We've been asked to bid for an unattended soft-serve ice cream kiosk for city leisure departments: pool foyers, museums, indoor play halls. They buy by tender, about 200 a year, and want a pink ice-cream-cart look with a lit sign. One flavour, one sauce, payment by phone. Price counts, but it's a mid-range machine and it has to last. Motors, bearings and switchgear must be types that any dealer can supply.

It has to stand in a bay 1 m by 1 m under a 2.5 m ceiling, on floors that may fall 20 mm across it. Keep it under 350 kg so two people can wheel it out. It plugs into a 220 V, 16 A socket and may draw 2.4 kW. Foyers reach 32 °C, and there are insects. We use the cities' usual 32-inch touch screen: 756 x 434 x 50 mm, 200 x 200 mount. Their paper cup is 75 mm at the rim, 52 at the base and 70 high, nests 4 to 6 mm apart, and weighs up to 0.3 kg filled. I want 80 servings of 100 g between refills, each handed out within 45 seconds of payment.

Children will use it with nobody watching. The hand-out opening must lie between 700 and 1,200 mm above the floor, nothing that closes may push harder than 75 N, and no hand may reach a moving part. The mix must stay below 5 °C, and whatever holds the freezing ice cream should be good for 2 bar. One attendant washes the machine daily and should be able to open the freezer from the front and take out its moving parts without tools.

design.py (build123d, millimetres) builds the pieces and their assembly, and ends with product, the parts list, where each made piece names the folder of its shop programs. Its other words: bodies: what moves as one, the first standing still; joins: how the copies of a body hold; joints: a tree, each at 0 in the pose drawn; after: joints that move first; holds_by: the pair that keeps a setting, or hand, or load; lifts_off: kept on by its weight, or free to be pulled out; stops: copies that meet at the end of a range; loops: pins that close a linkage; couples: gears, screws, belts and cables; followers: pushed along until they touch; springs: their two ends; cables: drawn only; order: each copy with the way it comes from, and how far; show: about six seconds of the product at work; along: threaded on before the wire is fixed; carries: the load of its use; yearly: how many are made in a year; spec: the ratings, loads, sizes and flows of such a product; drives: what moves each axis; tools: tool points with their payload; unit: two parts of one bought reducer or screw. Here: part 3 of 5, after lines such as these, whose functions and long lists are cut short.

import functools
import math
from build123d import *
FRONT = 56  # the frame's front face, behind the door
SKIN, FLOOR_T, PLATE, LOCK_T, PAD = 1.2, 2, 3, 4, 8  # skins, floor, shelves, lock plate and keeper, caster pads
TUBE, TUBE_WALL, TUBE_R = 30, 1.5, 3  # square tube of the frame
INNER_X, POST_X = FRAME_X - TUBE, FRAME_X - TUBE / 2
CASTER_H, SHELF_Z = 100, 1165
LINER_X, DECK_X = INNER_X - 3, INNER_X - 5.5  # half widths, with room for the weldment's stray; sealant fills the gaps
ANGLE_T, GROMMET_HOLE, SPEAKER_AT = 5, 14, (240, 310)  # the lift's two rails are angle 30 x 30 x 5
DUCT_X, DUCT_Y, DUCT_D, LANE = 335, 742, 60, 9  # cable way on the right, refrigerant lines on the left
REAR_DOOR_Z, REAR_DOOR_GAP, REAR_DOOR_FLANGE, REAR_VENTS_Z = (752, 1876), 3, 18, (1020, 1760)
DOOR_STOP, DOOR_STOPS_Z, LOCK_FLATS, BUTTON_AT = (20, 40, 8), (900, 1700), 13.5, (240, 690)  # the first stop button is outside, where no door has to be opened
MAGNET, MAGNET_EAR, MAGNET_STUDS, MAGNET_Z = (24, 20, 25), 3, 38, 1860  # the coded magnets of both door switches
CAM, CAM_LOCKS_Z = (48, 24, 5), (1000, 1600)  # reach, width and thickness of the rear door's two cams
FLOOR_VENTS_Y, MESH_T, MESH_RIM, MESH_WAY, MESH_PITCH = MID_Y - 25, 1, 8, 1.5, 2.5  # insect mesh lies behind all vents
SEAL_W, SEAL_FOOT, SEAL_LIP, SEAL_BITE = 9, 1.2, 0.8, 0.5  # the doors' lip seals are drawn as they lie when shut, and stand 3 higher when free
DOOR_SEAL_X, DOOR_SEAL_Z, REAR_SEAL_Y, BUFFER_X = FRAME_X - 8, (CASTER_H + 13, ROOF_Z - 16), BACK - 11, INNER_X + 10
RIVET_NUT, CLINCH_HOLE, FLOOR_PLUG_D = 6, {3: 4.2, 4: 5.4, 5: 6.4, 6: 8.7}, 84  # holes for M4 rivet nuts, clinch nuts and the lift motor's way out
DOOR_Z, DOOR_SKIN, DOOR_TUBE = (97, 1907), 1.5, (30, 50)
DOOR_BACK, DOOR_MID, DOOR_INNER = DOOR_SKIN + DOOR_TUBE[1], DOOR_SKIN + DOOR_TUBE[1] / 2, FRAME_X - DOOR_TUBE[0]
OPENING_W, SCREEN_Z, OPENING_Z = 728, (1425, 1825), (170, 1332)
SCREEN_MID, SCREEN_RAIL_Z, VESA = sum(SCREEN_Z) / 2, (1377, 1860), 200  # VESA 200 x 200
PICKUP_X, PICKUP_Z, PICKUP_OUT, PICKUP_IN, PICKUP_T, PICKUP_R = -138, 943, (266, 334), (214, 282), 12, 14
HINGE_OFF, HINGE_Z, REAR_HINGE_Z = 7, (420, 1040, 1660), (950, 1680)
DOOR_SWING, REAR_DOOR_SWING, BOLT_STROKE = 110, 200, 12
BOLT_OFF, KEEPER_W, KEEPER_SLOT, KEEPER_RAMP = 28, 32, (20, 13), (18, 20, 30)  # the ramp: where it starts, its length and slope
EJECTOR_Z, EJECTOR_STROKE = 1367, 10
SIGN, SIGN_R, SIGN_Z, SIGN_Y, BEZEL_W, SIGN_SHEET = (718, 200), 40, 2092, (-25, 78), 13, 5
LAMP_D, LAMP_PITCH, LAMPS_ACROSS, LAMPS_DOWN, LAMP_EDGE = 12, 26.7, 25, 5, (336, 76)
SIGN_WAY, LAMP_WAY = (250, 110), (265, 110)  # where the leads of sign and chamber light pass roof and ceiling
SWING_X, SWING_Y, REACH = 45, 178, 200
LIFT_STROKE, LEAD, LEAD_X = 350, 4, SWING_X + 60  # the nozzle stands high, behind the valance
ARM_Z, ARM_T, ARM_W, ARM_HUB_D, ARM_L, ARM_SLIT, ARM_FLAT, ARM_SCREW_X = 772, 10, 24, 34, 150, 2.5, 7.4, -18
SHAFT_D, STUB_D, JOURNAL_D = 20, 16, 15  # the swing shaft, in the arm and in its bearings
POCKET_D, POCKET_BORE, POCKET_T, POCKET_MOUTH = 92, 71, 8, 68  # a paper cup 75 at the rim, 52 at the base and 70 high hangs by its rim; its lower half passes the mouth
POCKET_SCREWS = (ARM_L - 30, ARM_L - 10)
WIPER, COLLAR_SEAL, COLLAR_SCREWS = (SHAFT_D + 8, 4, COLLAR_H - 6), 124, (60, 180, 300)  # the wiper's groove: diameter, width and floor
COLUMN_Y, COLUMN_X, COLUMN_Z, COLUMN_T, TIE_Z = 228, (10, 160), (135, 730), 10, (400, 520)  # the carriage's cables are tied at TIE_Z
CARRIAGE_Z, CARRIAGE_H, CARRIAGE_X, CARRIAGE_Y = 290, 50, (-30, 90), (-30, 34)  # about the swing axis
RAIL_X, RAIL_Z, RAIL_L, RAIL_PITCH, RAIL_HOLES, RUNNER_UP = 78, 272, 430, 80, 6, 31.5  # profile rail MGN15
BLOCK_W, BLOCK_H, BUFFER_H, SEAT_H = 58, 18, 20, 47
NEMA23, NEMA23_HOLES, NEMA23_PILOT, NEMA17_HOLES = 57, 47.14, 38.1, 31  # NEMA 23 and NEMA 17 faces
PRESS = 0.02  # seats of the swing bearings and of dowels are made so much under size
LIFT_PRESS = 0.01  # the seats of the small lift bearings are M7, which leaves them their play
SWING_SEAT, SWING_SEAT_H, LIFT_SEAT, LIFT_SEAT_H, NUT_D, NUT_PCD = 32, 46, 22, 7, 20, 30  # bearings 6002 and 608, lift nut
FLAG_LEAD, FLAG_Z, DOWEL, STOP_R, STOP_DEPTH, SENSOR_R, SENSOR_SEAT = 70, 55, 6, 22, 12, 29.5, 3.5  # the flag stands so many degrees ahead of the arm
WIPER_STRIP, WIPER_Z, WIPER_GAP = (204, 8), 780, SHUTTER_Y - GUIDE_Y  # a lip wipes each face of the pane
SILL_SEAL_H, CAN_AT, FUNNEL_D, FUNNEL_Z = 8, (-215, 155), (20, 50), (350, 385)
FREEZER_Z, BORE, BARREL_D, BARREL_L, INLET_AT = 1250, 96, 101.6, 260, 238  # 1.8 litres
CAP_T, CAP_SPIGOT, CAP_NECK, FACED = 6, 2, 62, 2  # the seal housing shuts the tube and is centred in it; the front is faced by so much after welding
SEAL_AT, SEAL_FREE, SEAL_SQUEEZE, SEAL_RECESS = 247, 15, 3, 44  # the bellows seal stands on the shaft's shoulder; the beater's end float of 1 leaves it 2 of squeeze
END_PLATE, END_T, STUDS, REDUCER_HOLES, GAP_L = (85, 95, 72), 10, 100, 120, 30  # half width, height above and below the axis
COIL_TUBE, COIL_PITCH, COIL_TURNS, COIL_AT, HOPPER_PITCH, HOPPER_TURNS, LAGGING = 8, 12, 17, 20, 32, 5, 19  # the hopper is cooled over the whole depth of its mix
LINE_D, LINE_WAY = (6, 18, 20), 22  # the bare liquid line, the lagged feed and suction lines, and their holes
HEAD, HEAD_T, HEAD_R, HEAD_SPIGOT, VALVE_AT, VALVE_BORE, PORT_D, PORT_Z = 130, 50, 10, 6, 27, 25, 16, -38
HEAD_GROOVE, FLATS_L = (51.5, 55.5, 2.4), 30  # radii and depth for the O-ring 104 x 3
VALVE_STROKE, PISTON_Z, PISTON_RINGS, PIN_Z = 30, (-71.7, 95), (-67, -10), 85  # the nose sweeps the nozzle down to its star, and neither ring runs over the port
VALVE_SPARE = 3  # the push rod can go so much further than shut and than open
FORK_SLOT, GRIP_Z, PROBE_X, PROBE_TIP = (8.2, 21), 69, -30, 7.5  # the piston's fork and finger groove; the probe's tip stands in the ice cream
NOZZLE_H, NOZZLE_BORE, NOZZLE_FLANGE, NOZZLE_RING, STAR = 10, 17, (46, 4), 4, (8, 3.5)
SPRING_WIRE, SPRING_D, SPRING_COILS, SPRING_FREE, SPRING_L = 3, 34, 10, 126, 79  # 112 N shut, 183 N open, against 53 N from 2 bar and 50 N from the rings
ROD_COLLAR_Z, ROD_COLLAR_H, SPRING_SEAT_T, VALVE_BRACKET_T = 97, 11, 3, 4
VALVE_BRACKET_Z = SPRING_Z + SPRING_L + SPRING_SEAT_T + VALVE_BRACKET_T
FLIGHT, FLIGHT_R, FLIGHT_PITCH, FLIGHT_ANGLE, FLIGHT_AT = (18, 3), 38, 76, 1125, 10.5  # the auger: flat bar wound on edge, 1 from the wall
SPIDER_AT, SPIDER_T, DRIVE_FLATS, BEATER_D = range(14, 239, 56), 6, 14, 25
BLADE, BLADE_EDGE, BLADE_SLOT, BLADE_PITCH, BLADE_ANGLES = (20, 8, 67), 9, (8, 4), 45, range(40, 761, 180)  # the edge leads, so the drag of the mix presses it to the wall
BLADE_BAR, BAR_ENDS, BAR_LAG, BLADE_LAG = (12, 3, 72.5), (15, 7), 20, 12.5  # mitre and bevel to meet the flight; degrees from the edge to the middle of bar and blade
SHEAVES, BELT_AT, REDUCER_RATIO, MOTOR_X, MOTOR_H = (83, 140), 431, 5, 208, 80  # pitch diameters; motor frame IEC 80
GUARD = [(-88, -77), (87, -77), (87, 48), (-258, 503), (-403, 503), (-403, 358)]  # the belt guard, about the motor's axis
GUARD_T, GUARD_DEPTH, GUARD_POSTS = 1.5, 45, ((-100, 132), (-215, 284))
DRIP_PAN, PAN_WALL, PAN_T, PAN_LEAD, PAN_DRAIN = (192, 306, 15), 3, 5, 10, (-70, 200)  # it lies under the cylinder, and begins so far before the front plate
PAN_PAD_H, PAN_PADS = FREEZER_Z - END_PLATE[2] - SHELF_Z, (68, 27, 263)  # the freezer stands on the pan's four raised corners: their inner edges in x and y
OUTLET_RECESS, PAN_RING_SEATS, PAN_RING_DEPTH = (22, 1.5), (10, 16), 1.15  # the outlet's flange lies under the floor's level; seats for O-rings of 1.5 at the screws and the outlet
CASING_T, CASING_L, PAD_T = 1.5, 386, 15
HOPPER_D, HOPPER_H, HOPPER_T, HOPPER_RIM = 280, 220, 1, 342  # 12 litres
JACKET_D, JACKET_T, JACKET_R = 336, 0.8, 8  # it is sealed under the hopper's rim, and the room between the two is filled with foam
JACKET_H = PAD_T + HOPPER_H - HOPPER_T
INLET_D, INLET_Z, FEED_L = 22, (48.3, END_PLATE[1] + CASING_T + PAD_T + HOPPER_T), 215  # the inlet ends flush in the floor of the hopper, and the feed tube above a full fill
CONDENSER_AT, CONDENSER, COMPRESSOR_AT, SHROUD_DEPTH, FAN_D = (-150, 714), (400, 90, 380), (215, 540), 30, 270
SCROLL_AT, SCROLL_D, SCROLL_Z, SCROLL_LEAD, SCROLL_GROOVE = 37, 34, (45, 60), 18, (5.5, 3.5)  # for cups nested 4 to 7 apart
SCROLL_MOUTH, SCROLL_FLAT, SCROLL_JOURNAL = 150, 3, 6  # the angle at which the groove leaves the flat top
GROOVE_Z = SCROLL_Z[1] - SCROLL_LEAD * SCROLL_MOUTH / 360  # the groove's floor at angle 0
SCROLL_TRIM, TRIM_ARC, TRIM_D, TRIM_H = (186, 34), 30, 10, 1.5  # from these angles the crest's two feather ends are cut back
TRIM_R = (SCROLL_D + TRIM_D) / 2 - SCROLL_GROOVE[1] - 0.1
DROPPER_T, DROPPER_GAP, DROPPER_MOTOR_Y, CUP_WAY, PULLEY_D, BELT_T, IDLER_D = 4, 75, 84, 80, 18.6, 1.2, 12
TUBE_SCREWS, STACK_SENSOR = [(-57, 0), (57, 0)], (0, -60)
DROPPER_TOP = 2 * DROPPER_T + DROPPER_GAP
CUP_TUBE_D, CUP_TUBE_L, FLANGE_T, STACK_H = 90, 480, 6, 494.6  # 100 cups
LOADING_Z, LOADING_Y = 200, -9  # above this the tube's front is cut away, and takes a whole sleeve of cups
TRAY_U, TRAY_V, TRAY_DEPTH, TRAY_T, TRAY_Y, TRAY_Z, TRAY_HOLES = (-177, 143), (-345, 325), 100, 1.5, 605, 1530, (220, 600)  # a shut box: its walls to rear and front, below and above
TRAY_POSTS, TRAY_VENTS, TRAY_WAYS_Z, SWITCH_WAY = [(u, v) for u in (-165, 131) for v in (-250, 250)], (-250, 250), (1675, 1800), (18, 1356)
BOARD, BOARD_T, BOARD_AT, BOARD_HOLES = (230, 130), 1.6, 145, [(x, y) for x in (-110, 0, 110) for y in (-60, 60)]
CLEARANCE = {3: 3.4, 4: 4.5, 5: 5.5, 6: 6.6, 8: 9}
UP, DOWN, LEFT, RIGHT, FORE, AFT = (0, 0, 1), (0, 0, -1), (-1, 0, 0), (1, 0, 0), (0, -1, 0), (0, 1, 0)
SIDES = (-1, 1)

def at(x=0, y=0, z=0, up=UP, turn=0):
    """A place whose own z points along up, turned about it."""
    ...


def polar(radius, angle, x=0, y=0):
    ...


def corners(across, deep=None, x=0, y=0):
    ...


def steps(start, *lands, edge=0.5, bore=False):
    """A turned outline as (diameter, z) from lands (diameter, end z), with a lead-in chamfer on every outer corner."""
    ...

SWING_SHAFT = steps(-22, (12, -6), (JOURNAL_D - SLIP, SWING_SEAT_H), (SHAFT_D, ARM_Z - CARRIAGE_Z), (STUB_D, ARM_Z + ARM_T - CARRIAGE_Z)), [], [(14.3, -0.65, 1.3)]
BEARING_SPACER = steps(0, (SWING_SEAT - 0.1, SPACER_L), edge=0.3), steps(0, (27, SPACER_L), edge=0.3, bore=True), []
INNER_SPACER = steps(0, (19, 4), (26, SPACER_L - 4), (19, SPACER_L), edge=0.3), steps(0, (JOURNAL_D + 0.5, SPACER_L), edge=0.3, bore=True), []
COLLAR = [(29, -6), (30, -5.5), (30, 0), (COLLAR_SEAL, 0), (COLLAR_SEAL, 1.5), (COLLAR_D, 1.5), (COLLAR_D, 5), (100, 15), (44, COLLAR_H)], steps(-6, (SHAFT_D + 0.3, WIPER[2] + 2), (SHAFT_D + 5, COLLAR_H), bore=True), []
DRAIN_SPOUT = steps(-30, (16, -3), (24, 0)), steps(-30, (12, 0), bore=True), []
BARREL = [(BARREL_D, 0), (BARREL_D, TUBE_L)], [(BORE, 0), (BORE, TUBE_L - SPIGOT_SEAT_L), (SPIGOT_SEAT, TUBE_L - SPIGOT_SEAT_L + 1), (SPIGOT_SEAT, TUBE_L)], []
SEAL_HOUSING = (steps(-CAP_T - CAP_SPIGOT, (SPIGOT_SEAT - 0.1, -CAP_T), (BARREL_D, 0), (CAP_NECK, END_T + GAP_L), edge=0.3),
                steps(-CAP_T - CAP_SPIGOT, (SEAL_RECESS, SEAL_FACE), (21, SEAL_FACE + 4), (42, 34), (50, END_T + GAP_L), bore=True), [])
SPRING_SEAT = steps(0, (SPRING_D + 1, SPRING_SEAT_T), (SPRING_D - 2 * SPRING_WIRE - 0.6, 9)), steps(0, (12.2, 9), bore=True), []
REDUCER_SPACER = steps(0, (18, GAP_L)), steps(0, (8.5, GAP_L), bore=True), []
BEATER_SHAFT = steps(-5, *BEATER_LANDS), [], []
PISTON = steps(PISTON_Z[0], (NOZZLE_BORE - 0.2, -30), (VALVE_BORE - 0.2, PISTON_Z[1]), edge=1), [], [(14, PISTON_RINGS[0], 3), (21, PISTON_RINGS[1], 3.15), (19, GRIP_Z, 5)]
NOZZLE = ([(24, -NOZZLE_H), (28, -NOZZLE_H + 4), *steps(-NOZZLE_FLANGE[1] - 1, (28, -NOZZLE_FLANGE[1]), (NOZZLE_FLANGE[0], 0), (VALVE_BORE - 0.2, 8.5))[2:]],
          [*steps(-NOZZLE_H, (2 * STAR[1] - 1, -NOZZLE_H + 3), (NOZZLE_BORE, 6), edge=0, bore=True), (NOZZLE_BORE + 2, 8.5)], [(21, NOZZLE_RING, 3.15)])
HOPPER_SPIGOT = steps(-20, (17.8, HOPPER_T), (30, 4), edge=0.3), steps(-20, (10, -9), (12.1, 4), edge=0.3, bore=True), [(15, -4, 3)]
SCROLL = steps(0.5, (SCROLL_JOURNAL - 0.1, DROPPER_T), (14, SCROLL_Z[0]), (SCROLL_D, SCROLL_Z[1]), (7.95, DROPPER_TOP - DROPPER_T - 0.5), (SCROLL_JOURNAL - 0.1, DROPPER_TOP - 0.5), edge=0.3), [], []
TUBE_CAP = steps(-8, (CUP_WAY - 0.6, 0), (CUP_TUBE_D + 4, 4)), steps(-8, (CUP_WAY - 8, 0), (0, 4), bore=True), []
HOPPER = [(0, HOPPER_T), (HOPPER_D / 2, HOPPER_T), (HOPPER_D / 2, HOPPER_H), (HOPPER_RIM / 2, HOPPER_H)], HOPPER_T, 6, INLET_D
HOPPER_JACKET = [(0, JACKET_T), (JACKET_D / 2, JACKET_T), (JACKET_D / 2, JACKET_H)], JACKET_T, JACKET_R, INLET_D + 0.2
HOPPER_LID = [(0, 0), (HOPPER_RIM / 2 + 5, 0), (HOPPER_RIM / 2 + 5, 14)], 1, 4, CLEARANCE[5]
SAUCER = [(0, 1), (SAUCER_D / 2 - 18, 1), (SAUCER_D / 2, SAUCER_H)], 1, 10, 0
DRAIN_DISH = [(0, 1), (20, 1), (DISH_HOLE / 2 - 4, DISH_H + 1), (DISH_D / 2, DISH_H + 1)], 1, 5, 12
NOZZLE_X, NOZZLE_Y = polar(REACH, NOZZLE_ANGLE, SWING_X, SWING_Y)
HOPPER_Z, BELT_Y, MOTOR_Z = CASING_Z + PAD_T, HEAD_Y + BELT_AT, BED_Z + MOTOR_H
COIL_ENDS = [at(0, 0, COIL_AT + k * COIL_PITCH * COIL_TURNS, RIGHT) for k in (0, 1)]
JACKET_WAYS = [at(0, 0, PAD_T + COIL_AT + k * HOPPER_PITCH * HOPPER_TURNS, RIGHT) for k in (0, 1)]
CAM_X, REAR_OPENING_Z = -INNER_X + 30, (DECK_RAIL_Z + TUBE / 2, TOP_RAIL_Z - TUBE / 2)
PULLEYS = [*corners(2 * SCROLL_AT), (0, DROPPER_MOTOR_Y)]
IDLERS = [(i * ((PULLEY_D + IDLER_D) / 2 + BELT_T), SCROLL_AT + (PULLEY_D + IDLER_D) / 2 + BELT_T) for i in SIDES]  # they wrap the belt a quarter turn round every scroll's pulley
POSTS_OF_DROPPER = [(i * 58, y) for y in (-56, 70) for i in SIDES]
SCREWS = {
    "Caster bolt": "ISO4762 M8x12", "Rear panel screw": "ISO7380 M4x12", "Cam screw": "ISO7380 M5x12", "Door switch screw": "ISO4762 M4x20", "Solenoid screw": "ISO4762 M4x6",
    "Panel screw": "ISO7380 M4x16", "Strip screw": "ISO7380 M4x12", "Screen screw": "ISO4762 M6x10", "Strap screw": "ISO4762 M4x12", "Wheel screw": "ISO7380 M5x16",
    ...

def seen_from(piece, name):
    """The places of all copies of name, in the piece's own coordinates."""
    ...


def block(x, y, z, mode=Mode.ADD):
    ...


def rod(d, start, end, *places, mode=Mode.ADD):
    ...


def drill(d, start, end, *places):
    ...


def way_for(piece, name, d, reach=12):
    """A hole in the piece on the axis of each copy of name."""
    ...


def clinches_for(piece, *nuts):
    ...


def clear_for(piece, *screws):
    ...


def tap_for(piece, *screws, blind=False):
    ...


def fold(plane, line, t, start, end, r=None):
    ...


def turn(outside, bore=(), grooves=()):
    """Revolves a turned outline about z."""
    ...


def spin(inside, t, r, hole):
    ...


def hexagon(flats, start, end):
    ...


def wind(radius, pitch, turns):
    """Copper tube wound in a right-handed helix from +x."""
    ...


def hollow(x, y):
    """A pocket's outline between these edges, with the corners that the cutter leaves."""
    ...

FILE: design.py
def make_saucer():
    with BuildPart() as saucer:
        spin(*SAUCER)
    return saucer.part


def make_drain_dish():
    with BuildPart() as dish:
        spin(*DRAIN_DISH)
    return dish.part


def make_drain_spout():
    with BuildPart() as spout:
        turn(*DRAIN_SPOUT)
    return spout.part


# ---------------------------------------------------------------- lift and swing
def make_column():
    half = (COLUMN_X[1] - COLUMN_X[0]) / 2
    with BuildPart() as column:
        block((-half, half), (0, COLUMN_T), (0, COLUMN_Z[1] - COLUMN_Z[0]))
        clear_for("Column", "Column screw")
        with Locations(*seen_from("Column", "Block screw")):
            CounterSinkHole(CLEARANCE[5] / 2, 11.3 / 2, COLUMN_T + 2, 90)
        tap_for("Column", "Rail screw")
        way_for("Column", "Lift home sensor", 8)
        drill(CLEARANCE[4], -COLUMN_T, 0, *[at(7 - half, 0, z - COLUMN_Z[0], FORE) for z in TIE_Z])
    return column.part


def make_bearing_block():
    with BuildPart() as bearing_block:
        block((-BLOCK_W / 2, BLOCK_W / 2), (-BLOCK_W / 2, COLUMN_Y - SWING_Y), (-BLOCK_H, 0))
        drill(LIFT_SEAT - LIFT_PRESS, -LIFT_SEAT_H, 0)
        chamfer(bearing_block.edges().filter_by(GeomType.CIRCLE).sort_by(Axis.Z)[-1], 0.4)
        drill(18, -BLOCK_H, 0)
        drill(4, -BLOCK_H, 0, *[at(*p) for p in corners(NEMA23_HOLES)])
        tap_for("Bearing block", "Block screw", blind=True)
    return bearing_block.part


def make_motor_seat():
    with BuildPart() as seat:
        with BuildSketch():
            Rectangle(NEMA23, NEMA23)
            Circle(12, mode=Mode.SUBTRACT)
            with Locations(*corners(NEMA23_HOLES)):
                Circle(CLEARANCE[4] / 2, mode=Mode.SUBTRACT)
        extrude(amount=SEAT_H)
        drill(NEMA23_PILOT + 0.05, 0, 3)
        chamfer(seat.edges().filter_by(GeomType.CIRCLE).group_by(Axis.Z)[0].sort_by(SortBy.RADIUS)[-1], 0.4)
        drill(32, 0, SEAT_H - 4)
        with BuildSketch(Plane.XZ):  # a key reaches the coupling's screws here
            with Locations((0, 23)):
                SlotOverall(32, 24, rotation=90)
        extrude(amount=NEMA23, mode=Mode.SUBTRACT)
    return seat.part


def make_carriage():
    with BuildPart() as carriage:
        block(CARRIAGE_X, CARRIAGE_Y, (0, CARRIAGE_H))
        drill(SWING_SEAT - PRESS, 0, SWING_SEAT_H)
        drill(NUT_D + 0.1, 0, CARRIAGE_H, at(LEAD_X - SWING_X))
        chamfer(carriage.edges().filter_by(GeomType.CIRCLE).group_by(Axis.Z)[0], 0.4)
        drill(SHAFT_D + 6, 0, CARRIAGE_H)
        clear_for("Carriage", "Runner screw")
        drill(6, 0, 50, *seen_from("Carriage", "Runner screw"))
        drill(DOWEL - PRESS, -1, STOP_DEPTH, *seen_from("Carriage", "Stop pin"))
        tap_for("Carriage", "Stepper screw", "Lift nut screw", "Swing sensor screw", blind=True)
    return carriage.part


def make_swing_shaft():
    with BuildPart() as shaft:
        turn(*SWING_SHAFT)
        way_for("Swing shaft", "Swing flag", DOWEL - PRESS, 20)
        block((ARM_FLAT, STUB_D), (-STUB_D, STUB_D), (ARM_Z + 1 - CARRIAGE_Z, ARM_Z + ARM_T - CARRIAGE_Z), Mode.SUBTRACT)
    return shaft.part


def make_bearing_spacer():
    with BuildPart() as spacer:
        turn(*BEARING_SPACER)
    return spacer.part


def make_inner_spacer():
    """Stands between the inner rings; its belly keeps it in line until the shaft is in."""
    with BuildPart() as spacer:
        turn(*INNER_SPACER)
    return spacer.part


def make_deck_collar():
    with BuildPart() as collar:
        turn(*COLLAR)
        drill(WIPER[0], WIPER[2], WIPER[2] + WIPER[1])
        tap_for("Deck collar", "Collar screw", blind=True)
    return collar.part


def make_arm():
    with BuildPart() as arm:
        with BuildSketch():
            Circle(ARM_HUB_D / 2)
            Rectangle(8 - ARM_SCREW_X, 20, align=(Align.MAX, Align.CENTER))
            Rectangle(ARM_L, ARM_W, align=(Align.MIN, Align.CENTER))
            Circle(STUB_D / 2, mode=Mode.SUBTRACT)
            Rectangle(ARM_HUB_D, ARM_SLIT, align=(Align.MAX, Align.CENTER), mode=Mode.SUBTRACT)  # the clamp's slit
        extrude(amount=ARM_T)
        drill(5, -22, 0, *seen_from("Arm", "Arm screw"))
        drill(CLEARANCE[5], -10, 2, *seen_from("Arm", "Arm screw"))
        drill(5, -10, 3, *seen_from("Arm", "Arm set screw"))
        tap_for("Arm", "Pocket screw")
    return arm.part


def make_cup_pocket():
    """A fork, open the way the arm swings: it sets the cup on the saucer, sinks past its taper and backs away."""
    with BuildPart() as pocket:
        with BuildSketch() as outline:
            Circle(POCKET_D / 2)
            Rectangle(REACH - POCKET_SCREWS[0] + 10, ARM_W, align=(Align.MAX, Align.CENTER))
            Circle(POCKET_BORE / 2, mode=Mode.SUBTRACT)
            Polygon((0, 0), polar(POCKET_D, 90 - POCKET_MOUTH), (0, POCKET_D), polar(POCKET_D, 90 + POCKET_MOUTH), align=None, mode=Mode.SUBTRACT)
            fillet(outline.vertices(), 2)
        extrude(amount=POCKET_T)
        clear_for("Cup pocket", "Pocket screw")
    return pocket.part


# ---------------------------------------------------------------- freezer
def make_freezing_cylinder():
    with BuildPart() as cylinder:
        turn(*BARREL)
        drill(INLET_D, 0, BARREL_D, at(0, 0, INLET_AT, AFT))
    return cylinder.part


def end_plate(hole, bolts, bolt_square):
    with BuildSketch() as outline:
        with Locations((0, (END_PLATE[1] - END_PLATE[2]) / 2)):
            RectangleRounded(2 * END_PLATE[0], END_PLATE[1] + END_PLATE[2], 3)
        Circle(hole / 2, mode=Mode.SUBTRACT)
        with Locations(*corners(bolt_square)):
            Circle(bolts / 2, mode=Mode.SUBTRACT)
    extrude(outline.sketch, END_T)


def make_front_plate():
    """The tube is welded in from the front, and the seam faced flush under the head's ring."""
    with BuildPart() as plate:
        end_plate(BARREL_D + 0.4, 8, STUDS)
        tap_for("Front plate", "Valve bracket screw")
        tap_for("Front plate", "Freezer screw", "Casing screw", blind=True)
    return plate.part


def make_rear_plate():
    with BuildPart() as plate:
        end_plate(CAP_NECK + 0.3, 8, REDUCER_HOLES)
        tap_for("Rear plate", "Freezer screw", "Casing screw", blind=True)
    return plate.part


def make_seal_housing():
    with BuildPart() as housing:
        turn(*SEAL_HOUSING)
        drill(6, 0, 40, at(0, 0, 24, FORE))  # what passes the seal drains here
    return housing.part


def make_inlet_tube():
    with BuildPart() as tube:
        with BuildSketch():
            Circle(INLET_D / 2)
            Circle(INLET_D / 2 - 2, mode=Mode.SUBTRACT)
        extrude(amount=INLET_Z[1] - INLET_Z[0])
        chamfer(tube.edges().group_by(Axis.Z)[-1].sort_by(SortBy.RADIUS)[0], 1)  # lead-in for the spigot's O-ring
    return tube.part


def make_cylinder_coil():
    with BuildPart() as coil:
        wind((BARREL_D + COIL_TUBE) / 2, COIL_PITCH, COIL_TURNS)
    return coil.part


def make_hopper_coil():
    with BuildPart() as coil:
        wind((HOPPER_D + COIL_TUBE) / 2 + HOPPER_T, HOPPER_PITCH, HOPPER_TURNS)
    return coil.part


def make_reducer_spacer():
    with BuildPart() as spacer:
        turn(*REDUCER_SPACER)
    return spacer.part


def make_beater_shaft():
    with BuildPart() as shaft:
        turn(*BEATER_SHAFT)
        for i in SIDES:
            block(sorted((i * DRIVE_FLATS / 2, i * 12)), (-12, 12), (BEATER_SHAFT[0][-1][1] - FLATS_L, BEATER_SHAFT[0][-1][1]), Mode.SUBTRACT)
    return shaft.part


def make_beater_spider():
    """Carries the flight, and shuts its core so that the ice cream can't slip back."""
    with BuildPart() as spider:
        with BuildSketch():
            Circle(FLIGHT_R - FLIGHT[0] / 2 - 0.1)
            Circle(BEATER_D / 2 + 0.1, mode=Mode.SUBTRACT)
        extrude(amount=SPIDER_T)
    return spider.part


def make_beater_pusher():
    """An unbroken right-handed flight that screws the ice cream toward the head: about 1 bar at 166 rpm. Its rim is turned once it is welded on."""
    with BuildLine() as path:
        Helix(FLIGHT_PITCH, FLIGHT_PITCH * FLIGHT_ANGLE / 360, FLIGHT_R)
    with BuildPart() as pusher:
        with BuildSketch(Plane.XZ), Locations((FLIGHT_R, 0)):
            Rectangle(*FLIGHT)
        sweep(path=path.line, is_frenet=True)
    return pusher.part


def make_blade_bar():
    """Stands between two turns of the flight."""
    wide, thick, long = BLADE_BAR
    slant = Vector(*(-math.tan(math.radians(a)) for a in BAR_ENDS), 1)
    with BuildPart() as bar:
        Box(wide, thick, long + wide)
        split(bisect_by=Plane((0, 0, long / 2), z_dir=slant), keep=Keep.BOTTOM)
        split(bisect_by=Plane((0, 0, -long / 2), z_dir=slant), keep=Keep.TOP)
    return bar.part


def blade_section():
    wide, half = BLADE[0], BLADE[1] / 2
    return [(-wide, -half), (-BLADE_EDGE, -half), (0, 0), (-BLADE_EDGE, half), (-wide, half)]


def make_scraper_blade():
    """Rocks on its bar by 1 at the edge, and works either way round; wall and flight keep it on."""
    with BuildPart() as blade:
        with BuildSketch():
            Polygon(*blade_section(), align=None)
            with Locations((-BLADE[0], 0)):
                Rectangle(2 * BLADE_SLOT[0], BLADE_SLOT[1], mode=Mode.SUBTRACT)
        extrude(amount=BLADE[2] / 2, both=True)
    return blade.part


def make_head():
    with BuildPart() as head:
        with BuildSketch():
            RectangleRounded(HEAD, HEAD, HEAD_R)
            with Locations(*corners(STUDS)):
                Circle(CLEARANCE[8] / 2, mode=Mode.SUBTRACT)
        extrude(amount=-HEAD_T)
        rod(BORE - 0.4, 0, HEAD_SPIGOT)
        chamfer(head.edges().sort_by(Axis.Z)[-1], 0.5)
        with BuildSketch():
            Circle(HEAD_GROOVE[1])
            Circle(HEAD_GROOVE[0], mode=Mode.SUBTRACT)
        extrude(amount=-HEAD_GROOVE[2], mode=Mode.SUBTRACT)
        drill(12, -6, HEAD_SPIGOT)  # the beater's front bearing
        drill(PORT_D, -VALVE_AT, HEAD_SPIGOT, at(0, PORT_Z))
        drill(VALVE_BORE, -HEAD, HEAD, at(0, 0, -VALVE_AT, AFT))
        chamfer([edge for edge in head.edges().filter_by(GeomType.CIRCLE) if abs(edge.radius - VALVE_BORE / 2) < 0.01], 1)
        tap_for("Head", "Nozzle screw", blind=True)
        for d, deep in ((10, 14), (9, 17), (8, HEAD_T + HEAD_SPIGOT)):
            drill(d, -deep, 0, *seen_from("Head", "Cylinder probe"))
    return head.part


def make_piston():
    """Its fork is open to the rear, so the head draws off the push rod once the pin is out."""
    with BuildPart() as piston:
        turn(*PISTON)
        block((-FORK_SLOT[0] / 2, FORK_SLOT[0] / 2), (-VALVE_BORE, VALVE_BORE), (PISTON_Z[1] - FORK_SLOT[1], PISTON_Z[1]), Mode.SUBTRACT)
        drill(6.1, -15, 15, at(0, 0, PIN_Z, RIGHT))
    return piston.part


def make_spring_seat():
    with BuildPart() as seat:
        turn(*SPRING_SEAT)
    return seat.part


def make_valve_spring():
    """Shuts the draw valve whenever the push rod has no current."""
    with BuildPart() as spring:
        rod(SPRING_D, 0, SPRING_L)
        drill(SPRING_D - 2 * SPRING_WIRE, 0, SPRING_L)
    return spring.part


def make_nozzle():
    with BuildPart() as nozzle:
        turn(*NOZZLE)
        with BuildSketch(Plane.XY.offset(-NOZZLE_H)) as star:
            Polygon(*[polar(STAR[k % 2], 30 * k) for k in range(12)], align=None)
            fillet(star.vertices().sort_by_distance((0, 0, 0))[6:], 1)
        extrude(amount=3, mode=Mode.SUBTRACT)
        drill(CLEARANCE[4], -NOZZLE_FLANGE[1], 0, *seen_from("Nozzle", "Nozzle screw"))
    return nozzle.part


def make_valve_bracket():
    with BuildPart() as bracket:
        fold(Plane.YZ, [(0, HEAD / 2 + 4 - VALVE_BRACKET_Z), (0, 0), (-52, 0)], VALVE_BRACKET_T, -48, 48, 5)
        way_for("Valve bracket", "Push rod", 14)
        tap_for("Valve bracket", "Push rod screw")
        clear_for("Valve bracket", "Valve bracket screw")
    return bracket.part


def pan_hollows():
    """Each with the height of its floor: all within the rim, and the two that leave the corners standing."""
    half, ends, (x, *between) = DRIP_PAN[0] / 2 - PAN_WALL, (PAN_WALL, DRIP_PAN[1] - PAN_WALL), PAN_PADS
    return (hollow((-half, half), ends), PAN_PAD_H), (hollow((-x, x), ends), PAN_T), (hollow((-half, half), between), PAN_T)


def make_drip_pan():
    """Its corners keep the cold of the end plates off the shelf, and their screws above the water."""
    wide, long, high = DRIP_PAN
    with BuildPart() as pan:
        with BuildSketch():
            RectangleRounded(wide, long, 10, align=(Align.CENTER, Align.MIN))
        extrude(amount=high)
        for outline, floor in pan_hollows():
            extrude(Plane.XY.offset(floor) * outline, high, dir=UP, mode=Mode.SUBTRACT)
        way_for("Drip pan", "Pan outlet", 12.2)
        drill(OUTLET_RECESS[0], 0, OUTLET_RECESS[1], *seen_from("Drip pan", "Pan outlet"))
        for ring, d in zip(("Pad seal", "Outlet seal"), PAN_RING_SEATS):
            way_for("Drip pan", ring, d, PAN_RING_DEPTH / 2)
        clear_for("Drip pan", "Freezer screw")
    return pan.part


def make_guard_plate():
    with BuildPart() as plate:
        with BuildSketch():
            Polygon(*GUARD, align=None)
            SlotOverall(76, 26, mode=Mode.SUBTRACT)
        extrude(amount=GUARD_T)
        fold(Plane.YZ, [(10 - MOTOR_H, GUARD_T), (-MOTOR_H, GUARD_T), (-MOTOR_H, -22)], GUARD_T, -82, 82)
        way_for("Guard plate", "Large sheave", 24, 30)
        clear_for("Guard plate", "Guard screw", "Guard foot screw")
    return plate.part


def make_guard_cover():
    with BuildPart() as cover:
        with BuildSketch():
            Polygon(*GUARD, align=None)
            offset(amount=-2 * GUARD_T, kind=Kind.INTERSECTION)
        extrude(amount=GUARD_T)
        for a, b in zip(GUARD[1:], GUARD[2:] + GUARD[:1]):
            side = Vector(*b) - Vector(*a)
            fold(Plane(a, x_dir=Vector(UP).cross(side), z_dir=side), [(0, GUARD_DEPTH), (0, 0), (8, 0)], GUARD_T, 5, side.length - 5)
        clear_for("Guard cover", "Cover screw")
    return cover.part


def make_freezer_casing():
    half, low, inlet = END_PLATE[0] + CASING_T, -150, INLET_D + 6
    with BuildPart() as casing:
        fold(Plane.XZ, [(half, low), (half, 0), (-half, 0), (-half, low)], CASING_T, -CASING_L, 0)
        with BuildSketch(), Locations((0, CASING_L)):  # it slides on under the hopper
            SlotCenterToCenter(2 * (CASING_L - INLET_AT), inlet, rotation=90)
        extrude(amount=-CASING_T, mode=Mode.SUBTRACT)
        clear_for("Freezer casing", "Casing screw")
        drill(LINE_WAY, 0, half + 1, *[seen_from("Freezer casing", "Freezing cylinder")[0] * end for end in COIL_ENDS])
    return casing.part


def make_hopper_jacket():
    """The two lines are sealed into their holes"""
    with BuildPart() as jacket:
        spin(*HOPPER_JACKET)
        drill(LINE_D[1] + 1, JACKET_D / 2 - 5, JACKET_D / 2 + 5, *JACKET_WAYS)
    return jacket.part


def make_hopper():
    with BuildPart() as hopper:
        spin(*HOPPER)
    return hopper.part


def make_hopper_lid():
    with BuildPart() as lid:
        spin(*HOPPER_LID)
        way_for("Hopper lid", "Float switch", 10.2)
    return lid.part


def make_lid_lagging():
    with BuildPart() as lagging:
        with BuildSketch():
            Circle(HOPPER_RIM / 2)
        extrude(amount=PAD_T)
        way_for("Lid lagging", "Lid knob", 18, PAD_T)
        way_for("Lid lagging", "Float nut", 22, PAD_T)
    return lagging.part


def make_hopper_spigot():
    """The foot of the feed tube: it lifts out with its ring at each wash."""
    with BuildPart() as spigot:
        turn(*HOPPER_SPIGOT)
    return spigot.part


def make_feed_tube():
    """Mix enters by the low hole and draws air down the tube."""
    with BuildPart() as tube:
        with BuildSketch():
            Circle(6)
            Circle(5, mode=Mode.SUBTRACT)
        extrude(amount=FEED_L)
        drill(4, 0, 10, at(0, 0, 16, RIGHT))
    return tube.part


def make_fan_shroud():
    half, high = CONDENSER[0] / 2 + SKIN, CONDENSER[2] / 2
    with BuildPart() as shroud:
        fold(Plane.XY, [(-half, SHROUD_DEPTH + 20), (-half, 0), (half, 0), (half, SHROUD_DEPTH + 20)], SKIN, 4 - high, high - 3)
        fold(Plane.YZ, [(SHROUD_DEPTH, high), (0, high), (0, 4 - high)], SKIN, -half + 3, half - 3)
        way_for("Fan shroud", "Fan frame", FAN_D)
        way_for("Fan shroud", "Fan nut", CLINCH_HOLE[5])
        clear_for("Fan shroud", "Shroud screw")
    return shroud.part


# ---------------------------------------------------------------- cup dropper and electrics
def make_dropper_plate():
    with BuildPart() as plate:
        with BuildSketch():
            with Locations((0, 18)):
                RectangleRounded(136, 172, 10)
            Circle(CUP_WAY / 2, mode=Mode.SUBTRACT)
            for d, points in ((SCROLL_JOURNAL, PULLEYS[:4]), (CLEARANCE[5], POSTS_OF_DROPPER), (4, TUBE_SCREWS + IDLERS), (3, [STACK_SENSOR])):
                with Locations(*points):
                    Circle(d / 2, mode=Mode.SUBTRACT)
            for d, name in ((12.4, "Dropper motor"), (CLEARANCE[3], "Dropper motor screw")):  # the motor slides to tighten the belt
                with Locations(*[(place.position.X, place.position.Y) for place in seen_from("Dropper plate", name)]):
                    SlotCenterToCenter(6, d, rotation=90, mode=Mode.SUBTRACT)
        extrude(amount=DROPPER_T)
    return plate.part


def make_scroll():
    """The stack rests on its flat top. Each turn the lowest rim drops into the groove, the crest runs in over it, and the steep lead strips that cup 9 out of the next."""
    wide, deep = SCROLL_GROOVE
    with BuildSketch(Plane.XZ) as section:
        with Locations((SCROLL_D / 2 - deep, 0)):
            Rectangle(deep + 1, wide, align=Align.MIN)
    groove = sweep(section.sketch, Helix(SCROLL_LEAD, SCROLL_LEAD, SCROLL_D / 2), is_frenet=True)
    with BuildPart() as scroll:
        turn(*SCROLL)
        for z in (GROOVE_Z - SCROLL_LEAD, GROOVE_Z):
            add(Pos(0, 0, z) * groove, mode=Mode.SUBTRACT)
        for angle, z in zip(SCROLL_TRIM, (SCROLL_Z[0] - 1, SCROLL_Z[1] - TRIM_H)):
            with BuildSketch(Plane.XY.offset(z)):
                SlotArc(Edge.make_circle(TRIM_R, start_angle=angle, end_angle=angle + TRIM_ARC), TRIM_D)
            extrude(amount=TRIM_H + 1, mode=Mode.SUBTRACT)
        block((SCROLL_FLAT, 5), (-5, 5), (SCROLL_Z[1], DROPPER_TOP), Mode.SUBTRACT)  # drives and times it, in the pulley's D-bore
    return scroll.part


def make_tube_flange():
    with BuildPart() as flange:
        with BuildSketch():
            SlotOverall(136, 108)
            Circle(CUP_TUBE_D / 2 + 0.1, mode=Mode.SUBTRACT)
        extrude(amount=FLANGE_T)
        clear_for("Tube flange", "Tube screw")
    return flange.part


def make_cup_tube():
    with BuildPart() as tube:
        with BuildSketch():
            Circle(CUP_TUBE_D / 2)
            Circle(CUP_WAY / 2, mode=Mode.SUBTRACT)
        extrude(amount=CUP_TUBE_L)
        block((-CUP_TUBE_D, CUP_TUBE_D), (-CUP_TUBE_D, LOADING_Y), (LOADING_Z, CUP_TUBE_L), Mode.SUBTRACT)
    return tube.part


def make_tube_cap():
    with BuildPart() as cap:
        turn(*TUBE_CAP)
    return cap.part


def box_folds(margin, floor, rim):
    """A sheet with its outer face at z = floor, folded to z = rim on the tray's four sides."""
    (u0, u1), (v0, v1) = ((low - margin, high + margin) for low, high in (TRAY_U, TRAY_V))
    for plane, (a, b), (start, end) in ((Plane.XZ, (u0, u1), (-v1, -v0)), (Plane.YZ, (v0, v1), (u0, u1))):
        fold(plane, [(a, rim), (a, floor), (b, floor), (b, rim)][::1 if rim > floor else -1], TRAY_T, start + 2.5 * TRAY_T, end - 2.5 * TRAY_T)

def make_tray():
    with BuildPart() as tray:
        box_folds(0, -TRAY_T, TRAY_DEPTH - 1)
        with BuildSketch(Plane.YZ.offset(TRAY_U[0])):  # air, on the side away from the hopper
            with Locations(*[(v, TRAY_DEPTH / 2) for v in TRAY_VENTS]), GridLocations(10, 0, 9, 1):
                SlotOverall(64, 4, rotation=90)
        extrude(amount=TRAY_T, mode=Mode.SUBTRACT)
        clear_for("Tray", "Tray screw", "Tray post screw")
        clinches_for("Tray", "Case nut", "DIN rail nut")
        way_for("Tray", "Board standoff", 4.2)
        way_for("Tray", "Tray grommet", DUCT_D)
        way_for("Tray", "Cable grommet", GROMMET_HOLE)
        way_for("Tray", "Wash switch", 22.4)
        way_for("Tray", "Stop button", 22.4)
    return tray.part


def make_tray_cover():
    with BuildPart() as cover:
        box_folds(TRAY_T + 1, TRAY_T, -12)
        clear_for("Tray cover", "Tray cover screw")
    return cover.part


def make_control_board():
    with BuildPart() as board:
        with BuildSketch():
            Rectangle(*BOARD)
            with Locations(*BOARD_HOLES):
                Circle(1.6, mode=Mode.SUBTRACT)
        extrude(amount=BOARD_T)
    return board.part


# ---------------------------------------------------------------- standard parts
@functools.cache
def standard_screw(size):
    kind, d, length = size.split()[0], *(int(n) for n in size.split("M")[-1].split("x"))
    with BuildPart() as screw:
        if kind == "ISO4762":
            turn([(d, -length), (d, 0), *steps(0, ({3: 5.5, 4: 7, 5: 8.5, 6: 10, 8: 13}[d], d), edge=0)])
        elif kind == "ISO7380":
            turn([(d, -length), (d, 0), (1.9 * d, 0), (1.7 * d, 0.25 * d), (0.9 * d, 0.55 * d)])
        elif kind == "ISO7045":
            turn([(d, -length), (d, 0), (5.6, 0), (5.6, 1.4), (3.4, 2.4)])
        elif kind == "ISO10642":
            turn([(d, -length), (d, -0.62 * d), (2.24 * d, 0)])
        elif kind == "DIN464":
            turn([(d, -length), (d, 0), *steps(0, (2 * d, 1.5 * d), (4 * d, 2 * d + 1.5), edge=0)])
        else:
            rod(d, -length, 0)
            if kind == "ISO4017":
                hexagon(13, 0, 5.3)
    return screw.part


def make_screw(name):
    return standard_screw(SCREWS[name])


def make_nut(d, flats, high):
    with BuildPart() as nut:
        hexagon(flats, 0, high)
        drill(d, 0, high)
    return nut.part


def make_flange_nut():
    with BuildPart() as nut:
        rod(10, 0, 1)
        hexagon(7, 1, 4.5)
        drill(4, 0, 4.5)
    return nut.part


def make_round(*lands, start=0, bore=0):
    """A plain round part from lands (diameter, end z)."""
    outside = steps(start, *lands, edge=0)
    with BuildPart() as part:
        turn(outside, [(bore, start), (bore, outside[-1][1])] if bore else ())
    return part.part


def make_clinch_nut(d):
    return make_round((CLINCH_HOLE[d], 0), {3: (6.3, 1.5), 4: (7.9, 2), 5: (8.7, 2), 6: (11, 4)}[d], start=-0.9, bore=d)


def make_o_ring(bore, cord):
    with BuildPart() as ring:
        Torus((bore + cord) / 2, cord / 2)
    return ring.part


def make_bar(wide, long, high):
    with BuildPart() as bar:
        block((-wide / 2, wide / 2), (-long / 2, long / 2), (0, high))
    return bar.part


def make_circlip():
    with BuildPart() as clip:
        rod(20, 0, 1)
        drill(SWING_SHAFT[2][0][0], 0, 1)
        block((0, 11), (-1, 1), (0, 1), Mode.SUBTRACT)
    return clip.part


# ---------------------------------------------------------------- bought units, to their catalogue sizes
def make_caster_fork():
    with BuildPart() as fork:
        block((-46, 46), (-32, 32), (-4, 0))
        rod(50, -18, -4)
        with BuildSketch(Plane.YZ.offset(17), Plane.YZ.offset(-20)):
            Polygon((-14, -17), (14, -17), (34, -60), (30, -72), (16, -72), align=None)
        extrude(amount=3, dir=RIGHT)
        rod(10, -18, 18, at(0, 24, 37.5 - CASTER_H, RIGHT))
        clear_for("Caster fork", "Caster bolt")
    return fork.part


def make_caster_wheel():
    with BuildPart() as wheel:
        rod(75, -16, 16, at(0, 24, 37.5 - CASTER_H, RIGHT))
        fillet(wheel.edges().filter_by(GeomType.CIRCLE), 4)
        drill(10.1, -16, 16, at(0, 24, 37.5 - CASTER_H, RIGHT))
    return wheel.part


def make_levelling_foot():
    with BuildPart() as foot:
        turn([(50, 0), (50, 6), (24, 16), (16, 16), (16, CASTER_H)])
        hexagon(17, 16, 26)
    return foot.part


def make_hinge_leaf(way):
    """One half of a weld-on lift-off hinge: way 1 has the pin, way -1 the socket."""
    with BuildPart() as leaf:
        high = sorted((0, -40 * way))
        rod(12, *high)
        block((3, HINGE_OFF), sorted((0, 28 * way)), high)
        if way > 0:
            rod(7, 0, 30)
        else:
            drill(7.1, 0, 32)
    return leaf.part


def make_cam_lock_barrel():
    with BuildPart() as barrel:
        turn(steps(-29.8, (16, 0), (22, 4), edge=0), steps(-29.8, (11.1, 1), (15.2, 4), edge=0))
        for i in SIDES:
            block(sorted((i * LOCK_FLATS / 2, i * 9)), (-8, 8), (-TUBE, 0), Mode.SUBTRACT)
    return barrel.part


def make_cam_lock_plug():
    with BuildPart() as plug:
        turn(steps(-TUBE, (11, 1), (15, 4), edge=0))
        block((-4, 4), (-4, 4), (-TUBE - CAM[2], -TUBE))
        block((-0.8, 0.8), (-4, 4), (-8, 4), Mode.SUBTRACT)
        tap_for("Cam lock plug", "Cam screw", blind=True)
    return plug.part


def make_door_switch():
    with BuildPart() as switch:
        block((-12, 12), (-44, 8), (0, 10))
        clear_for("Rear door switch", "Door switch screw")
    return switch.part


def make_door_magnet():
    with BuildPart() as magnet:
        add(make_bar(*MAGNET))
        add(make_bar(MAGNET_STUDS + 14, 14, MAGNET_EAR))
        way_for("Door magnet", "Weld stud", 6)
    return magnet.part


def lip_section(high):
    """A seal's foot on y = 0, and its lip, which leans toward +x."""
    half = SEAL_W / 2
    return [(-half, 0), (half, 0), (half, SEAL_FOOT), (SEAL_FOOT - half + 0.3, SEAL_FOOT), (half, high - SEAL_LIP), (half, high), (-half, SEAL_FOOT + 0.6)]


def make_door_seal():
    """Runs round the frame's front; its corners are bonded."""
    x, y = DOOR_SEAL_X, (DOOR_SEAL_Z[1] - DOOR_SEAL_Z[0]) / 2
    with BuildLine() as path:
        FilletPolyline((x, -y), (x, y), (-x, y), (-x, -y), radius=SEAL_W, close=True)
    with BuildPart() as seal:
        with BuildSketch(Plane.XZ):
            Polygon(*[(x - across, rise) for across, rise in lip_section(FRONT - DOOR_BACK + SEAL_BITE)], align=None)
        sweep(path=path.wire())
    return seal.part


def make_rear_door_seal():
    """Lines the opening, and wipes the door's flanges; its corners are mitred and bonded."""
    x, y = INNER_X, (REAR_OPENING_Z[1] - REAR_OPENING_Z[0]) / 2
    with BuildLine() as path:
        Polyline((x, 0), (x, y), (-x, y), (-x, -y), (x, -y), close=True)
    with BuildPart() as seal:
        with BuildSketch(Plane.XZ):
            Polygon(*[(x - rise, along) for along, rise in lip_section(REAR_DOOR_GAP + SEAL_BITE)], align=None)
        sweep(path=path.wire(), transition=Transition.RIGHT)
    return seal.part


def make_sill_seal():
    """Lies flush with the deck, and bears on the sill's edge and on the gutter. Sealant shuts the sill's ends and the gaps round the guides"""
    nose, bend = FRONT - SKIN - DOOR_BACK + SEAL_BITE, 2 * SKIN
    with BuildPart() as seal:
        with BuildSketch(Plane.YZ):
            Polygon((bend, 0), (-nose, 0), (-nose, -3), (-SEAL_FOOT, -SILL_SEAL_H), (0, -SILL_SEAL_H), (0, -bend), (bend, -bend), align=None)
            with Locations((bend, -bend)):
                Circle(bend, mode=Mode.SUBTRACT)
            with Locations((-nose / 2, -bend)):
                Circle(1.2, mode=Mode.SUBTRACT)
        extrude(amount=DECK_X, both=True)
    return seal.part


def make_mesh(wide, long):
    with BuildPart() as mesh:
        with BuildSketch():
            Rectangle(wide, long)
            with GridLocations(0, MESH_PITCH, 1, int((long - 2 * MESH_RIM) / MESH_PITCH)):
                Rectangle(wide - 2 * MESH_RIM, MESH_WAY, mode=Mode.SUBTRACT)
        extrude(amount=MESH_T)
    return mesh.part


def make_antenna():
    with BuildPart() as antenna:
        turn([(12, -14), (12, 0), (48, 0), (46, 12), (36, 17)])
    return antenna.part


def make_wash_switch():
    with BuildPart() as switch:
        turn(steps(-45, (22, 0), (30, 12), edge=0))
        block((-1, 1), (-4, 4), (2, 12), Mode.SUBTRACT)
    return switch.part


def make_lead_plug():
    with BuildPart() as lead_plug:
        turn(steps(0, (11, 10), (9, 30), edge=0))
        drill(8, 0, 7)
    return lead_plug.part


def make_ejector_case():
    with BuildPart() as case:
        block((-5, 5), (-5, 5), (EJECTOR_STROKE + 1, 45))
        block((3, 5), (-5, 5), (45, 75))
        drill(5.06, 0, 14)
        drill(7.06, 14, 20 + EJECTOR_STROKE)
        clear_for("Ejector case", "Ejector screw")
    return case.part


def make_bolt_solenoid():
    with BuildPart() as solenoid:
        block((-15, BOLT_OFF), (-15, 15), (0, 70))
        block((BOLT_OFF - 2, BOLT_OFF), (-27, 27), (0, 70))
        drill(10.1, 0, 3)
        drill(14.1, 3, 40 + BOLT_STROKE)
        drill(6.2, 3, 70)
        clear_for("Bolt solenoid", "Solenoid screw")
    return solenoid.part


def make_door_bolt():
    """Bevelled for the keeper's ramp; the knob draws it by hand."""
    with BuildPart() as bolt:
        turn([(6, -BOLT_STROKE), *steps(2 - BOLT_STROKE, (10, 3), (14, 40), (6, 80), (18, 88), edge=0)])
    return bolt.part


def make_barrel_sensor(d, flats, nose, tail):
    with BuildPart() as sensor:
        rod(d, -tail, nose)
        hexagon(flats, 0, 3)
    return sensor.part


def make_flat_sensor(middle=0):
    with BuildPart() as sensor:
        block((middle - 10, middle + 10), (-4, 4), (0, 8))
        drill(CLEARANCE[3], 0, 8)
        drill(6, SENSOR_SEAT, 8)
    return sensor.part


def make_shutter_wiper():
    long, high = WIPER_STRIP
    with BuildPart() as wiper:
        with BuildSketch(Plane.YZ):
            Polygon((0, 0), (1.2, 0), (1.2, high - 2), (WIPER_GAP + 0.1, high - 0.6), (WIPER_GAP + 0.1, high), (0, high), align=None)
        extrude(amount=long / 2, both=True)
    return wiper.part


def make_junction_box():
    with BuildPart() as box:
        block((-50, 50), (-12, 12), (0, 2))
        block((-38, 38), (-20, 20), (0, 26))
        clear_for("Junction box", "Box screw")
    return box.part


def make_earth_lug():
    with BuildPart() as lug:
        rod(9, 0, 1)
        block((0, 8), (-2.5, 2.5), (0, 1))
        rod(5, 7, 17, at(0, 0, 2.5, RIGHT))
        drill(4.3, 0, 1)
    return lug.part


def make_speaker():
    with BuildPart() as speaker:
        block((-33, 33), (-33, 33), (0, 34))
        Cone(28, 8, 12, align=(Align.CENTER, Align.CENTER, Align.MIN), mode=Mode.SUBTRACT)
        tap_for("Speaker", "Speaker screw", blind=True)
    return speaker.part


def make_mains_plug():
    with BuildPart() as plug:
        turn([(36, 0), (36, 22), (16, 42), (14, 60)])
        for angle in (0, 120, 240):
            with Locations(Rot(0, 0, angle) * Pos(10, 0, -9)):
                Box(6.3, 1.5, 18)
    return plug.part


def make_screen():
    deep = DOOR_TUBE[1]
    with BuildPart() as screen:
        block((-378, 378), (-217, 217), (0, deep))
        block((1 - OPENING_W / 2, OPENING_W / 2 - 1), (SCREEN_Z[0] + 1 - SCREEN_MID, SCREEN_Z[1] - 1 - SCREEN_MID), (deep, deep + 0.5))
        tap_for("Screen", "Screen screw", blind=True)
    return screen.part


def make_pickup_light():
    with BuildPart() as light:
        with BuildSketch():
            RectangleRounded(PICKUP_IN[0] + 22, PICKUP_IN[1] + 22, 15)
            RectangleRounded(PICKUP_IN[0] + 10, PICKUP_IN[1] + 10, 9, mode=Mode.SUBTRACT)
        extrude(amount=2)
    return light.part


def make_chamber_light():
    with BuildPart() as light:
        add(make_bar(20, 560, 6))
        rod(GROMMET_HOLE - 0.4, -6, 0, at(0, -LAMP_WAY[0]))  # its socket M8 stands through the ceiling
        rod(8, -13, -6, at(0, -LAMP_WAY[0]))
    return light.part


def make_lamp():
    with BuildPart() as lamp:
        turn([(15, -20), (15, -SIGN_SHEET), (LAMP_D, -SIGN_SHEET), (LAMP_D, 1), (10, 3.5), (5, 5.5)])
    return lamp.part


def make_shutter_motor():
    with BuildPart() as motor:
        block((-21, 21), (-21, 21), (-72, 0))  # with the brake on its rear end
        chamfer(motor.edges().filter_by(Axis.Z), 3)
        rod(22, 0, 2)
        drill(8.06, -32, 2)
        tap_for("Shutter motor", "Shutter motor screw", blind=True)
    return motor.part


def make_flanged_nut(name, holes_for, screws, bore, *lands, start=0):
    with BuildPart() as nut:
        add(make_round(*lands, start=start, bore=bore))
        holes_for(name, screws)
    return nut.part


def make_profile_rail():
    with BuildPart() as rail:
        block((-7.5, 7.5), (0, RAIL_L), (0, 10))
        for i in SIDES:
            block(sorted((i * 6, i * 8)), (0, RAIL_L), (6, 8), Mode.SUBTRACT)
        holes = [at(0, y) for y in range(15, RAIL_L, RAIL_PITCH // 2)]
        drill(3.5, 0, 10, *holes)
        drill(6, 5.5, 10, *holes)
    return rail.part


def make_runner():
    with BuildPart() as runner:
        block((-16, 16), (-29.4, 29.4), (4, 16))
        block((-7.55, 7.55), (-30, 30), (4, 10.05), Mode.SUBTRACT)
        for i in SIDES:
            block(sorted((i * 6.05, i * 8)), (-29.4, 29.4), (6.05, 7.95))
        tap_for("Runner", "Runner screw", blind=True)
    return runner.part


def make_stepper(long, shaft):
    """A NEMA 23 motor, alone or with its gearhead."""
    with BuildPart() as stator:
        block((-28.2, 28.2), (-28.2, 28.2), (-long, 0))
        with BuildSketch(Plane.XY.offset(-5)):
            with Locations(*corners(NEMA23 - 1)):
                RectangleRounded(20, 20, 4)
        extrude(amount=5 - long, mode=Mode.SUBTRACT)
        rod(NEMA23_PILOT, 0, 1.6)
        drill(shaft + 0.06, -30, 2)
        drill(5, -5, 0, *[at(*p) for p in corners(NEMA23_HOLES)])
    return stator.part


def make_reducer_case():
    with BuildPart() as case:
        with BuildSketch():
            RectangleRounded(146, 146, 13)
        extrude(amount=10)
        turn(steps(-5, (49.96, 0), (120, 85), (70, 112), edge=0))
        drill(32.1, -5, 45.2)
        drill(16.1, 45, 112)
        clear_for("Reducer case", "Reducer bolt")
        tap_for("Reducer case", "Guard screw", blind=True)
    return case.part


def make_reducer_output():
    with BuildPart() as output:
        rod(32, -6, 45)
        with BuildSketch(Plane.XY.offset(-6)):
            Circle(10.05)
        extrude(amount=7, mode=Mode.SUBTRACT)
        with BuildSketch():
            Circle(10.05)
            Rectangle(DRIVE_FLATS + 0.1, 22, mode=Mode.INTERSECT)
        extrude(amount=31.5, mode=Mode.SUBTRACT)
    return output.part


def make_keyed_shaft(d, key, rise, start, end):
    with BuildPart() as shaft:
        rod(d, start, end)
        block((-key / 2, key / 2), (0, d / 2 + rise), (end - 30, end))
    return shaft.part


def make_sheave(pitch_d, d, key, rise):
    """For an A-section belt, with keyway and set screw."""
    hub, rim = d + 2 * rise + 20, pitch_d + 6.6
    with BuildPart() as sheave:
        turn([(rim, -10), (rim, -6.5), (rim - 24, -2.3), (rim - 24, 2.3), (rim, 6.5), (rim, 10), (hub, 10), (hub, 20)], [(d, -10), (d, 20)])
        block((-key / 2, key / 2), (0, d / 2 + rise), (-10, 20), Mode.SUBTRACT)
        drill(6, d / 2, hub, at(0, 0, 15, AFT))
    return sheave.part


def make_v_belt():
    span = math.hypot(NOZZLE_X - MOTOR_X, FREEZER_Z - MOTOR_Z)
    small, large = (d / 2 for d in SHEAVES)
    angle = 90 + math.degrees(math.asin((large - small) / span))
    a, b, c, d = polar(small, angle), polar(large, angle, span), polar(large, -angle, span), polar(small, -angle)
    with BuildLine() as path:
        Line(a, b)
        ThreePointArc(b, (span + large, 0), c)
        Line(c, d)
        ThreePointArc(d, (-small, 0), a)
    with BuildPart() as belt:
        with BuildSketch(Plane(a, x_dir=polar(1, angle), z_dir=polar(1, angle - 90))):
            Polygon((3.3, -6.5), (3.3, 6.5), (-4.7, 3.7), (-4.7, -3.7), align=None)
        sweep(path=path.wire())
    return belt.part


def make_beater_motor():
    with BuildPart() as motor:
        turn([(130, -235), (150, -220), (150, -180), (136, -180), (136, -15), (100, 0)])
        for angle in range(-30, 211, 20):
            with Locations(Rot(0, 0, angle) * Pos(70, 0, -98)):
                Box(10, 3, 160)
        block((-76, 76), (-MOTOR_H, 10 - MOTOR_H), (-165, -35))
        block((-40, 40), (-MOTOR_H, -50), (-165, -35))
        block((-48, 48), (60, 120), (-150, -40))  # terminal box with the capacitors
        drill(19.1, -100, 0)
        clear_for("Beater motor", "Motor bolt")
    return motor.part


def make_push_rod_case():
    with BuildPart() as case:
        block((-36, 36), (-19, 19), (0, 6))
        block((-18, 18), (-18, 18), (6, 120))
        block((-18, 18), (-52, 18), (95, 120))
        rod(32, 30, 95, at(0, -35))
        drill(12.1, 0, 40 + VALVE_STROKE + VALVE_SPARE)
        clear_for("Push rod case", "Push rod screw")
    return case.part


def make_push_rod():
    with BuildPart() as push_rod:
        rod(12, PIN_Z - 10 - VALVE_BRACKET_Z, 40)
        for i in SIDES:
            block(sorted((i * 4, i * 7)), (-7, 7), (PIN_Z - 10 - VALVE_BRACKET_Z, PIN_Z + 11 - VALVE_BRACKET_Z), Mode.SUBTRACT)
        drill(6.1, -7, 7, at(0, 0, PIN_Z - VALVE_BRACKET_Z, RIGHT))
    return push_rod.part


def make_half_shell(way):
    """Half of a pipe insulation, notched for the inlet: way 1 is the left, with holes for the refrigerant lines."""
    bore = BARREL_D + 2 * COIL_TUBE
    with BuildPart() as shell:
        rod(bore + 2 * LAGGING, END_T, BARREL_L)
        drill(bore, END_T, BARREL_L)
        block(sorted((0, -way * bore)), (-bore, bore), (0, BARREL_L), Mode.SUBTRACT)
        drill(LINE_WAY, 0, bore, *COIL_ENDS)
        drill(INLET_D + 1, 0, bore, at(0, 0, INLET_AT, AFT))
    return shell.part


def make_hopper_lagging():
    """Poured through the upper line's hole: it fills the jacket round hopper and coil."""
    outer, inner, coil = JACKET_D / 2, HOPPER_D / 2 + HOPPER_T, (HOPPER_D + COIL_TUBE) / 2 + HOPPER_T
    path = Wire([Pos(0, 0, PAD_T + COIL_AT + k * HOPPER_PITCH) * Edge.make_helix(HOPPER_PITCH, HOPPER_PITCH, coil) for k in range(HOPPER_TURNS)])
    with BuildPart() as foam:
        with BuildSketch(Plane.XZ) as section:
            Polygon((INLET_D / 2, JACKET_T), (outer, JACKET_T), (outer, JACKET_H), (inner, JACKET_H), (inner, PAD_T), (INLET_D / 2, PAD_T), align=None)
            for corner, r in (((outer, JACKET_T), JACKET_R), ((inner, JACKET_H), HOPPER[2]), ((inner, PAD_T), HOPPER[2] + HOPPER_T)):
                fillet(section.vertices().sort_by_distance((*corner, 0))[0], r)
        revolve(axis=Axis.Z)
        with BuildSketch(Plane(path @ 0, z_dir=path % 0)):
            Circle(COIL_TUBE / 2 + 0.3)
        sweep(path=path, is_frenet=True, mode=Mode.SUBTRACT)
        drill(LINE_D[1] + 1, inner - 5, outer + 5, *JACKET_WAYS)
    return foam.part


def make_shaft_seal():
    """A bellows face seal: it turns and comes out with the beater, and its ring runs on the seal housing."""
    long = SEAL_FREE - SEAL_SQUEEZE + 1.2
    with BuildPart() as seal:
        turn([(30, 0), (30, 3.5), (27, 4), (35, 6), (29, 8), (36, 8.5), (36, long)], [(19.4, 0), (19.4, 4), (29, 6), (22.5, 8), (22.5, long)])
    return seal.part


def make_cylinder_probe():
    with BuildPart() as probe:
        turn(steps(-HEAD_T - PROBE_TIP, (7.95, -12), (10, 14), edge=0))
        hexagon(14, 0, 4)
    return probe.part


def make_lid_knob():
    with BuildPart() as knob:
        turn([(16, 0), (16, 30), (40, 34), (40, 42), (30, 46)])
        tap_for("Lid knob", "Knob screw", blind=True)
    return knob.part


def make_float_switch():
    with BuildPart() as switch:
        turn(steps(-205, (8, -200), (28, -172), (8, -5), (10, 18), (8, 25), edge=0))
        hexagon(14, -5, 0)
    return switch.part


def make_compressor():
    with BuildPart() as compressor:
        rod(196, 12, 280)
        fillet(compressor.edges().filter_by(GeomType.CIRCLE).sort_by(Axis.Z)[-1], 70)
        block((-120, 120), (-85, 85), (14, 18))
        rod(28, 0, 24, *[at(*p) for p in corners(210, 140)])
        block((-35, 35), (-130, -90), (70, 150))  # terminal cover with start relay and overload
        clear_for("Compressor", "Compressor bolt")
    return compressor.part


def make_condenser():
    wide, deep, high = CONDENSER
    with BuildPart() as condenser:
        block((-wide / 2, wide / 2), (0, deep), (0, high))
        with BuildSketch(Plane.XZ):
            with Locations((0, high / 2)), GridLocations(16, 0, 23, 1):
                Rectangle(13, high - 20)
        extrude(amount=-deep, mode=Mode.SUBTRACT)
        block((-wide / 2 - 32, wide / 2 + 32), (11, 69), (0, 2))
        clear_for("Condenser", "Condenser screw")
        tap_for("Condenser", "Shroud screw", blind=True)
    return condenser.part


def make_condenser_seal():
    with BuildPart() as seal:
        with BuildSketch():
            Rectangle(CONDENSER[0], CONDENSER[2])
            Rectangle(CONDENSER[0] - 30, CONDENSER[2] - 30, mode=Mode.SUBTRACT)
        extrude(amount=18)
    return seal.part


def make_fan_frame():
    with BuildPart() as frame:
        block((-140, 140), (-140, 140), (0, 6))
        rod(FAN_D + 6, 0, 74)
        drill(FAN_D, 0, 74)
        for d in range(100, FAN_D, 28):  # finger guard
            turn([(d + 4, 70), (d + 4, 74)], [(d, 70), (d, 74)])
        with Locations((0, 0, 71)), PolarLocations(0, 2, 45, 180):
            Box(FAN_D + 2, 8, 6)
        rod(84, 42, 74)
        drill(10.06, 42, 62)
        clear_for("Fan frame", "Fan screw")
    return frame.part


def make_fan_impeller():
    with BuildPart() as impeller:
        turn(steps(8, (88, 41), (10, 61.9), edge=0))
        for k in range(5):
            with Locations(Rot(0, 0, 72 * k) * Pos(80, 0, 25) * Rot(28, 0, 0)):
                Box(96, 62, 2)
    return impeller.part


def make_footed(name, screws, foot, *lands):
    """A round unit that stands on a foot with two screw holes."""
    with BuildPart() as unit:
        block((-foot[0] / 2, foot[0] / 2), (-foot[1] / 2, foot[1] / 2), (0, 2))
        turn(steps(2, *lands, edge=0))
        clear_for(name, screws)
    return unit.part
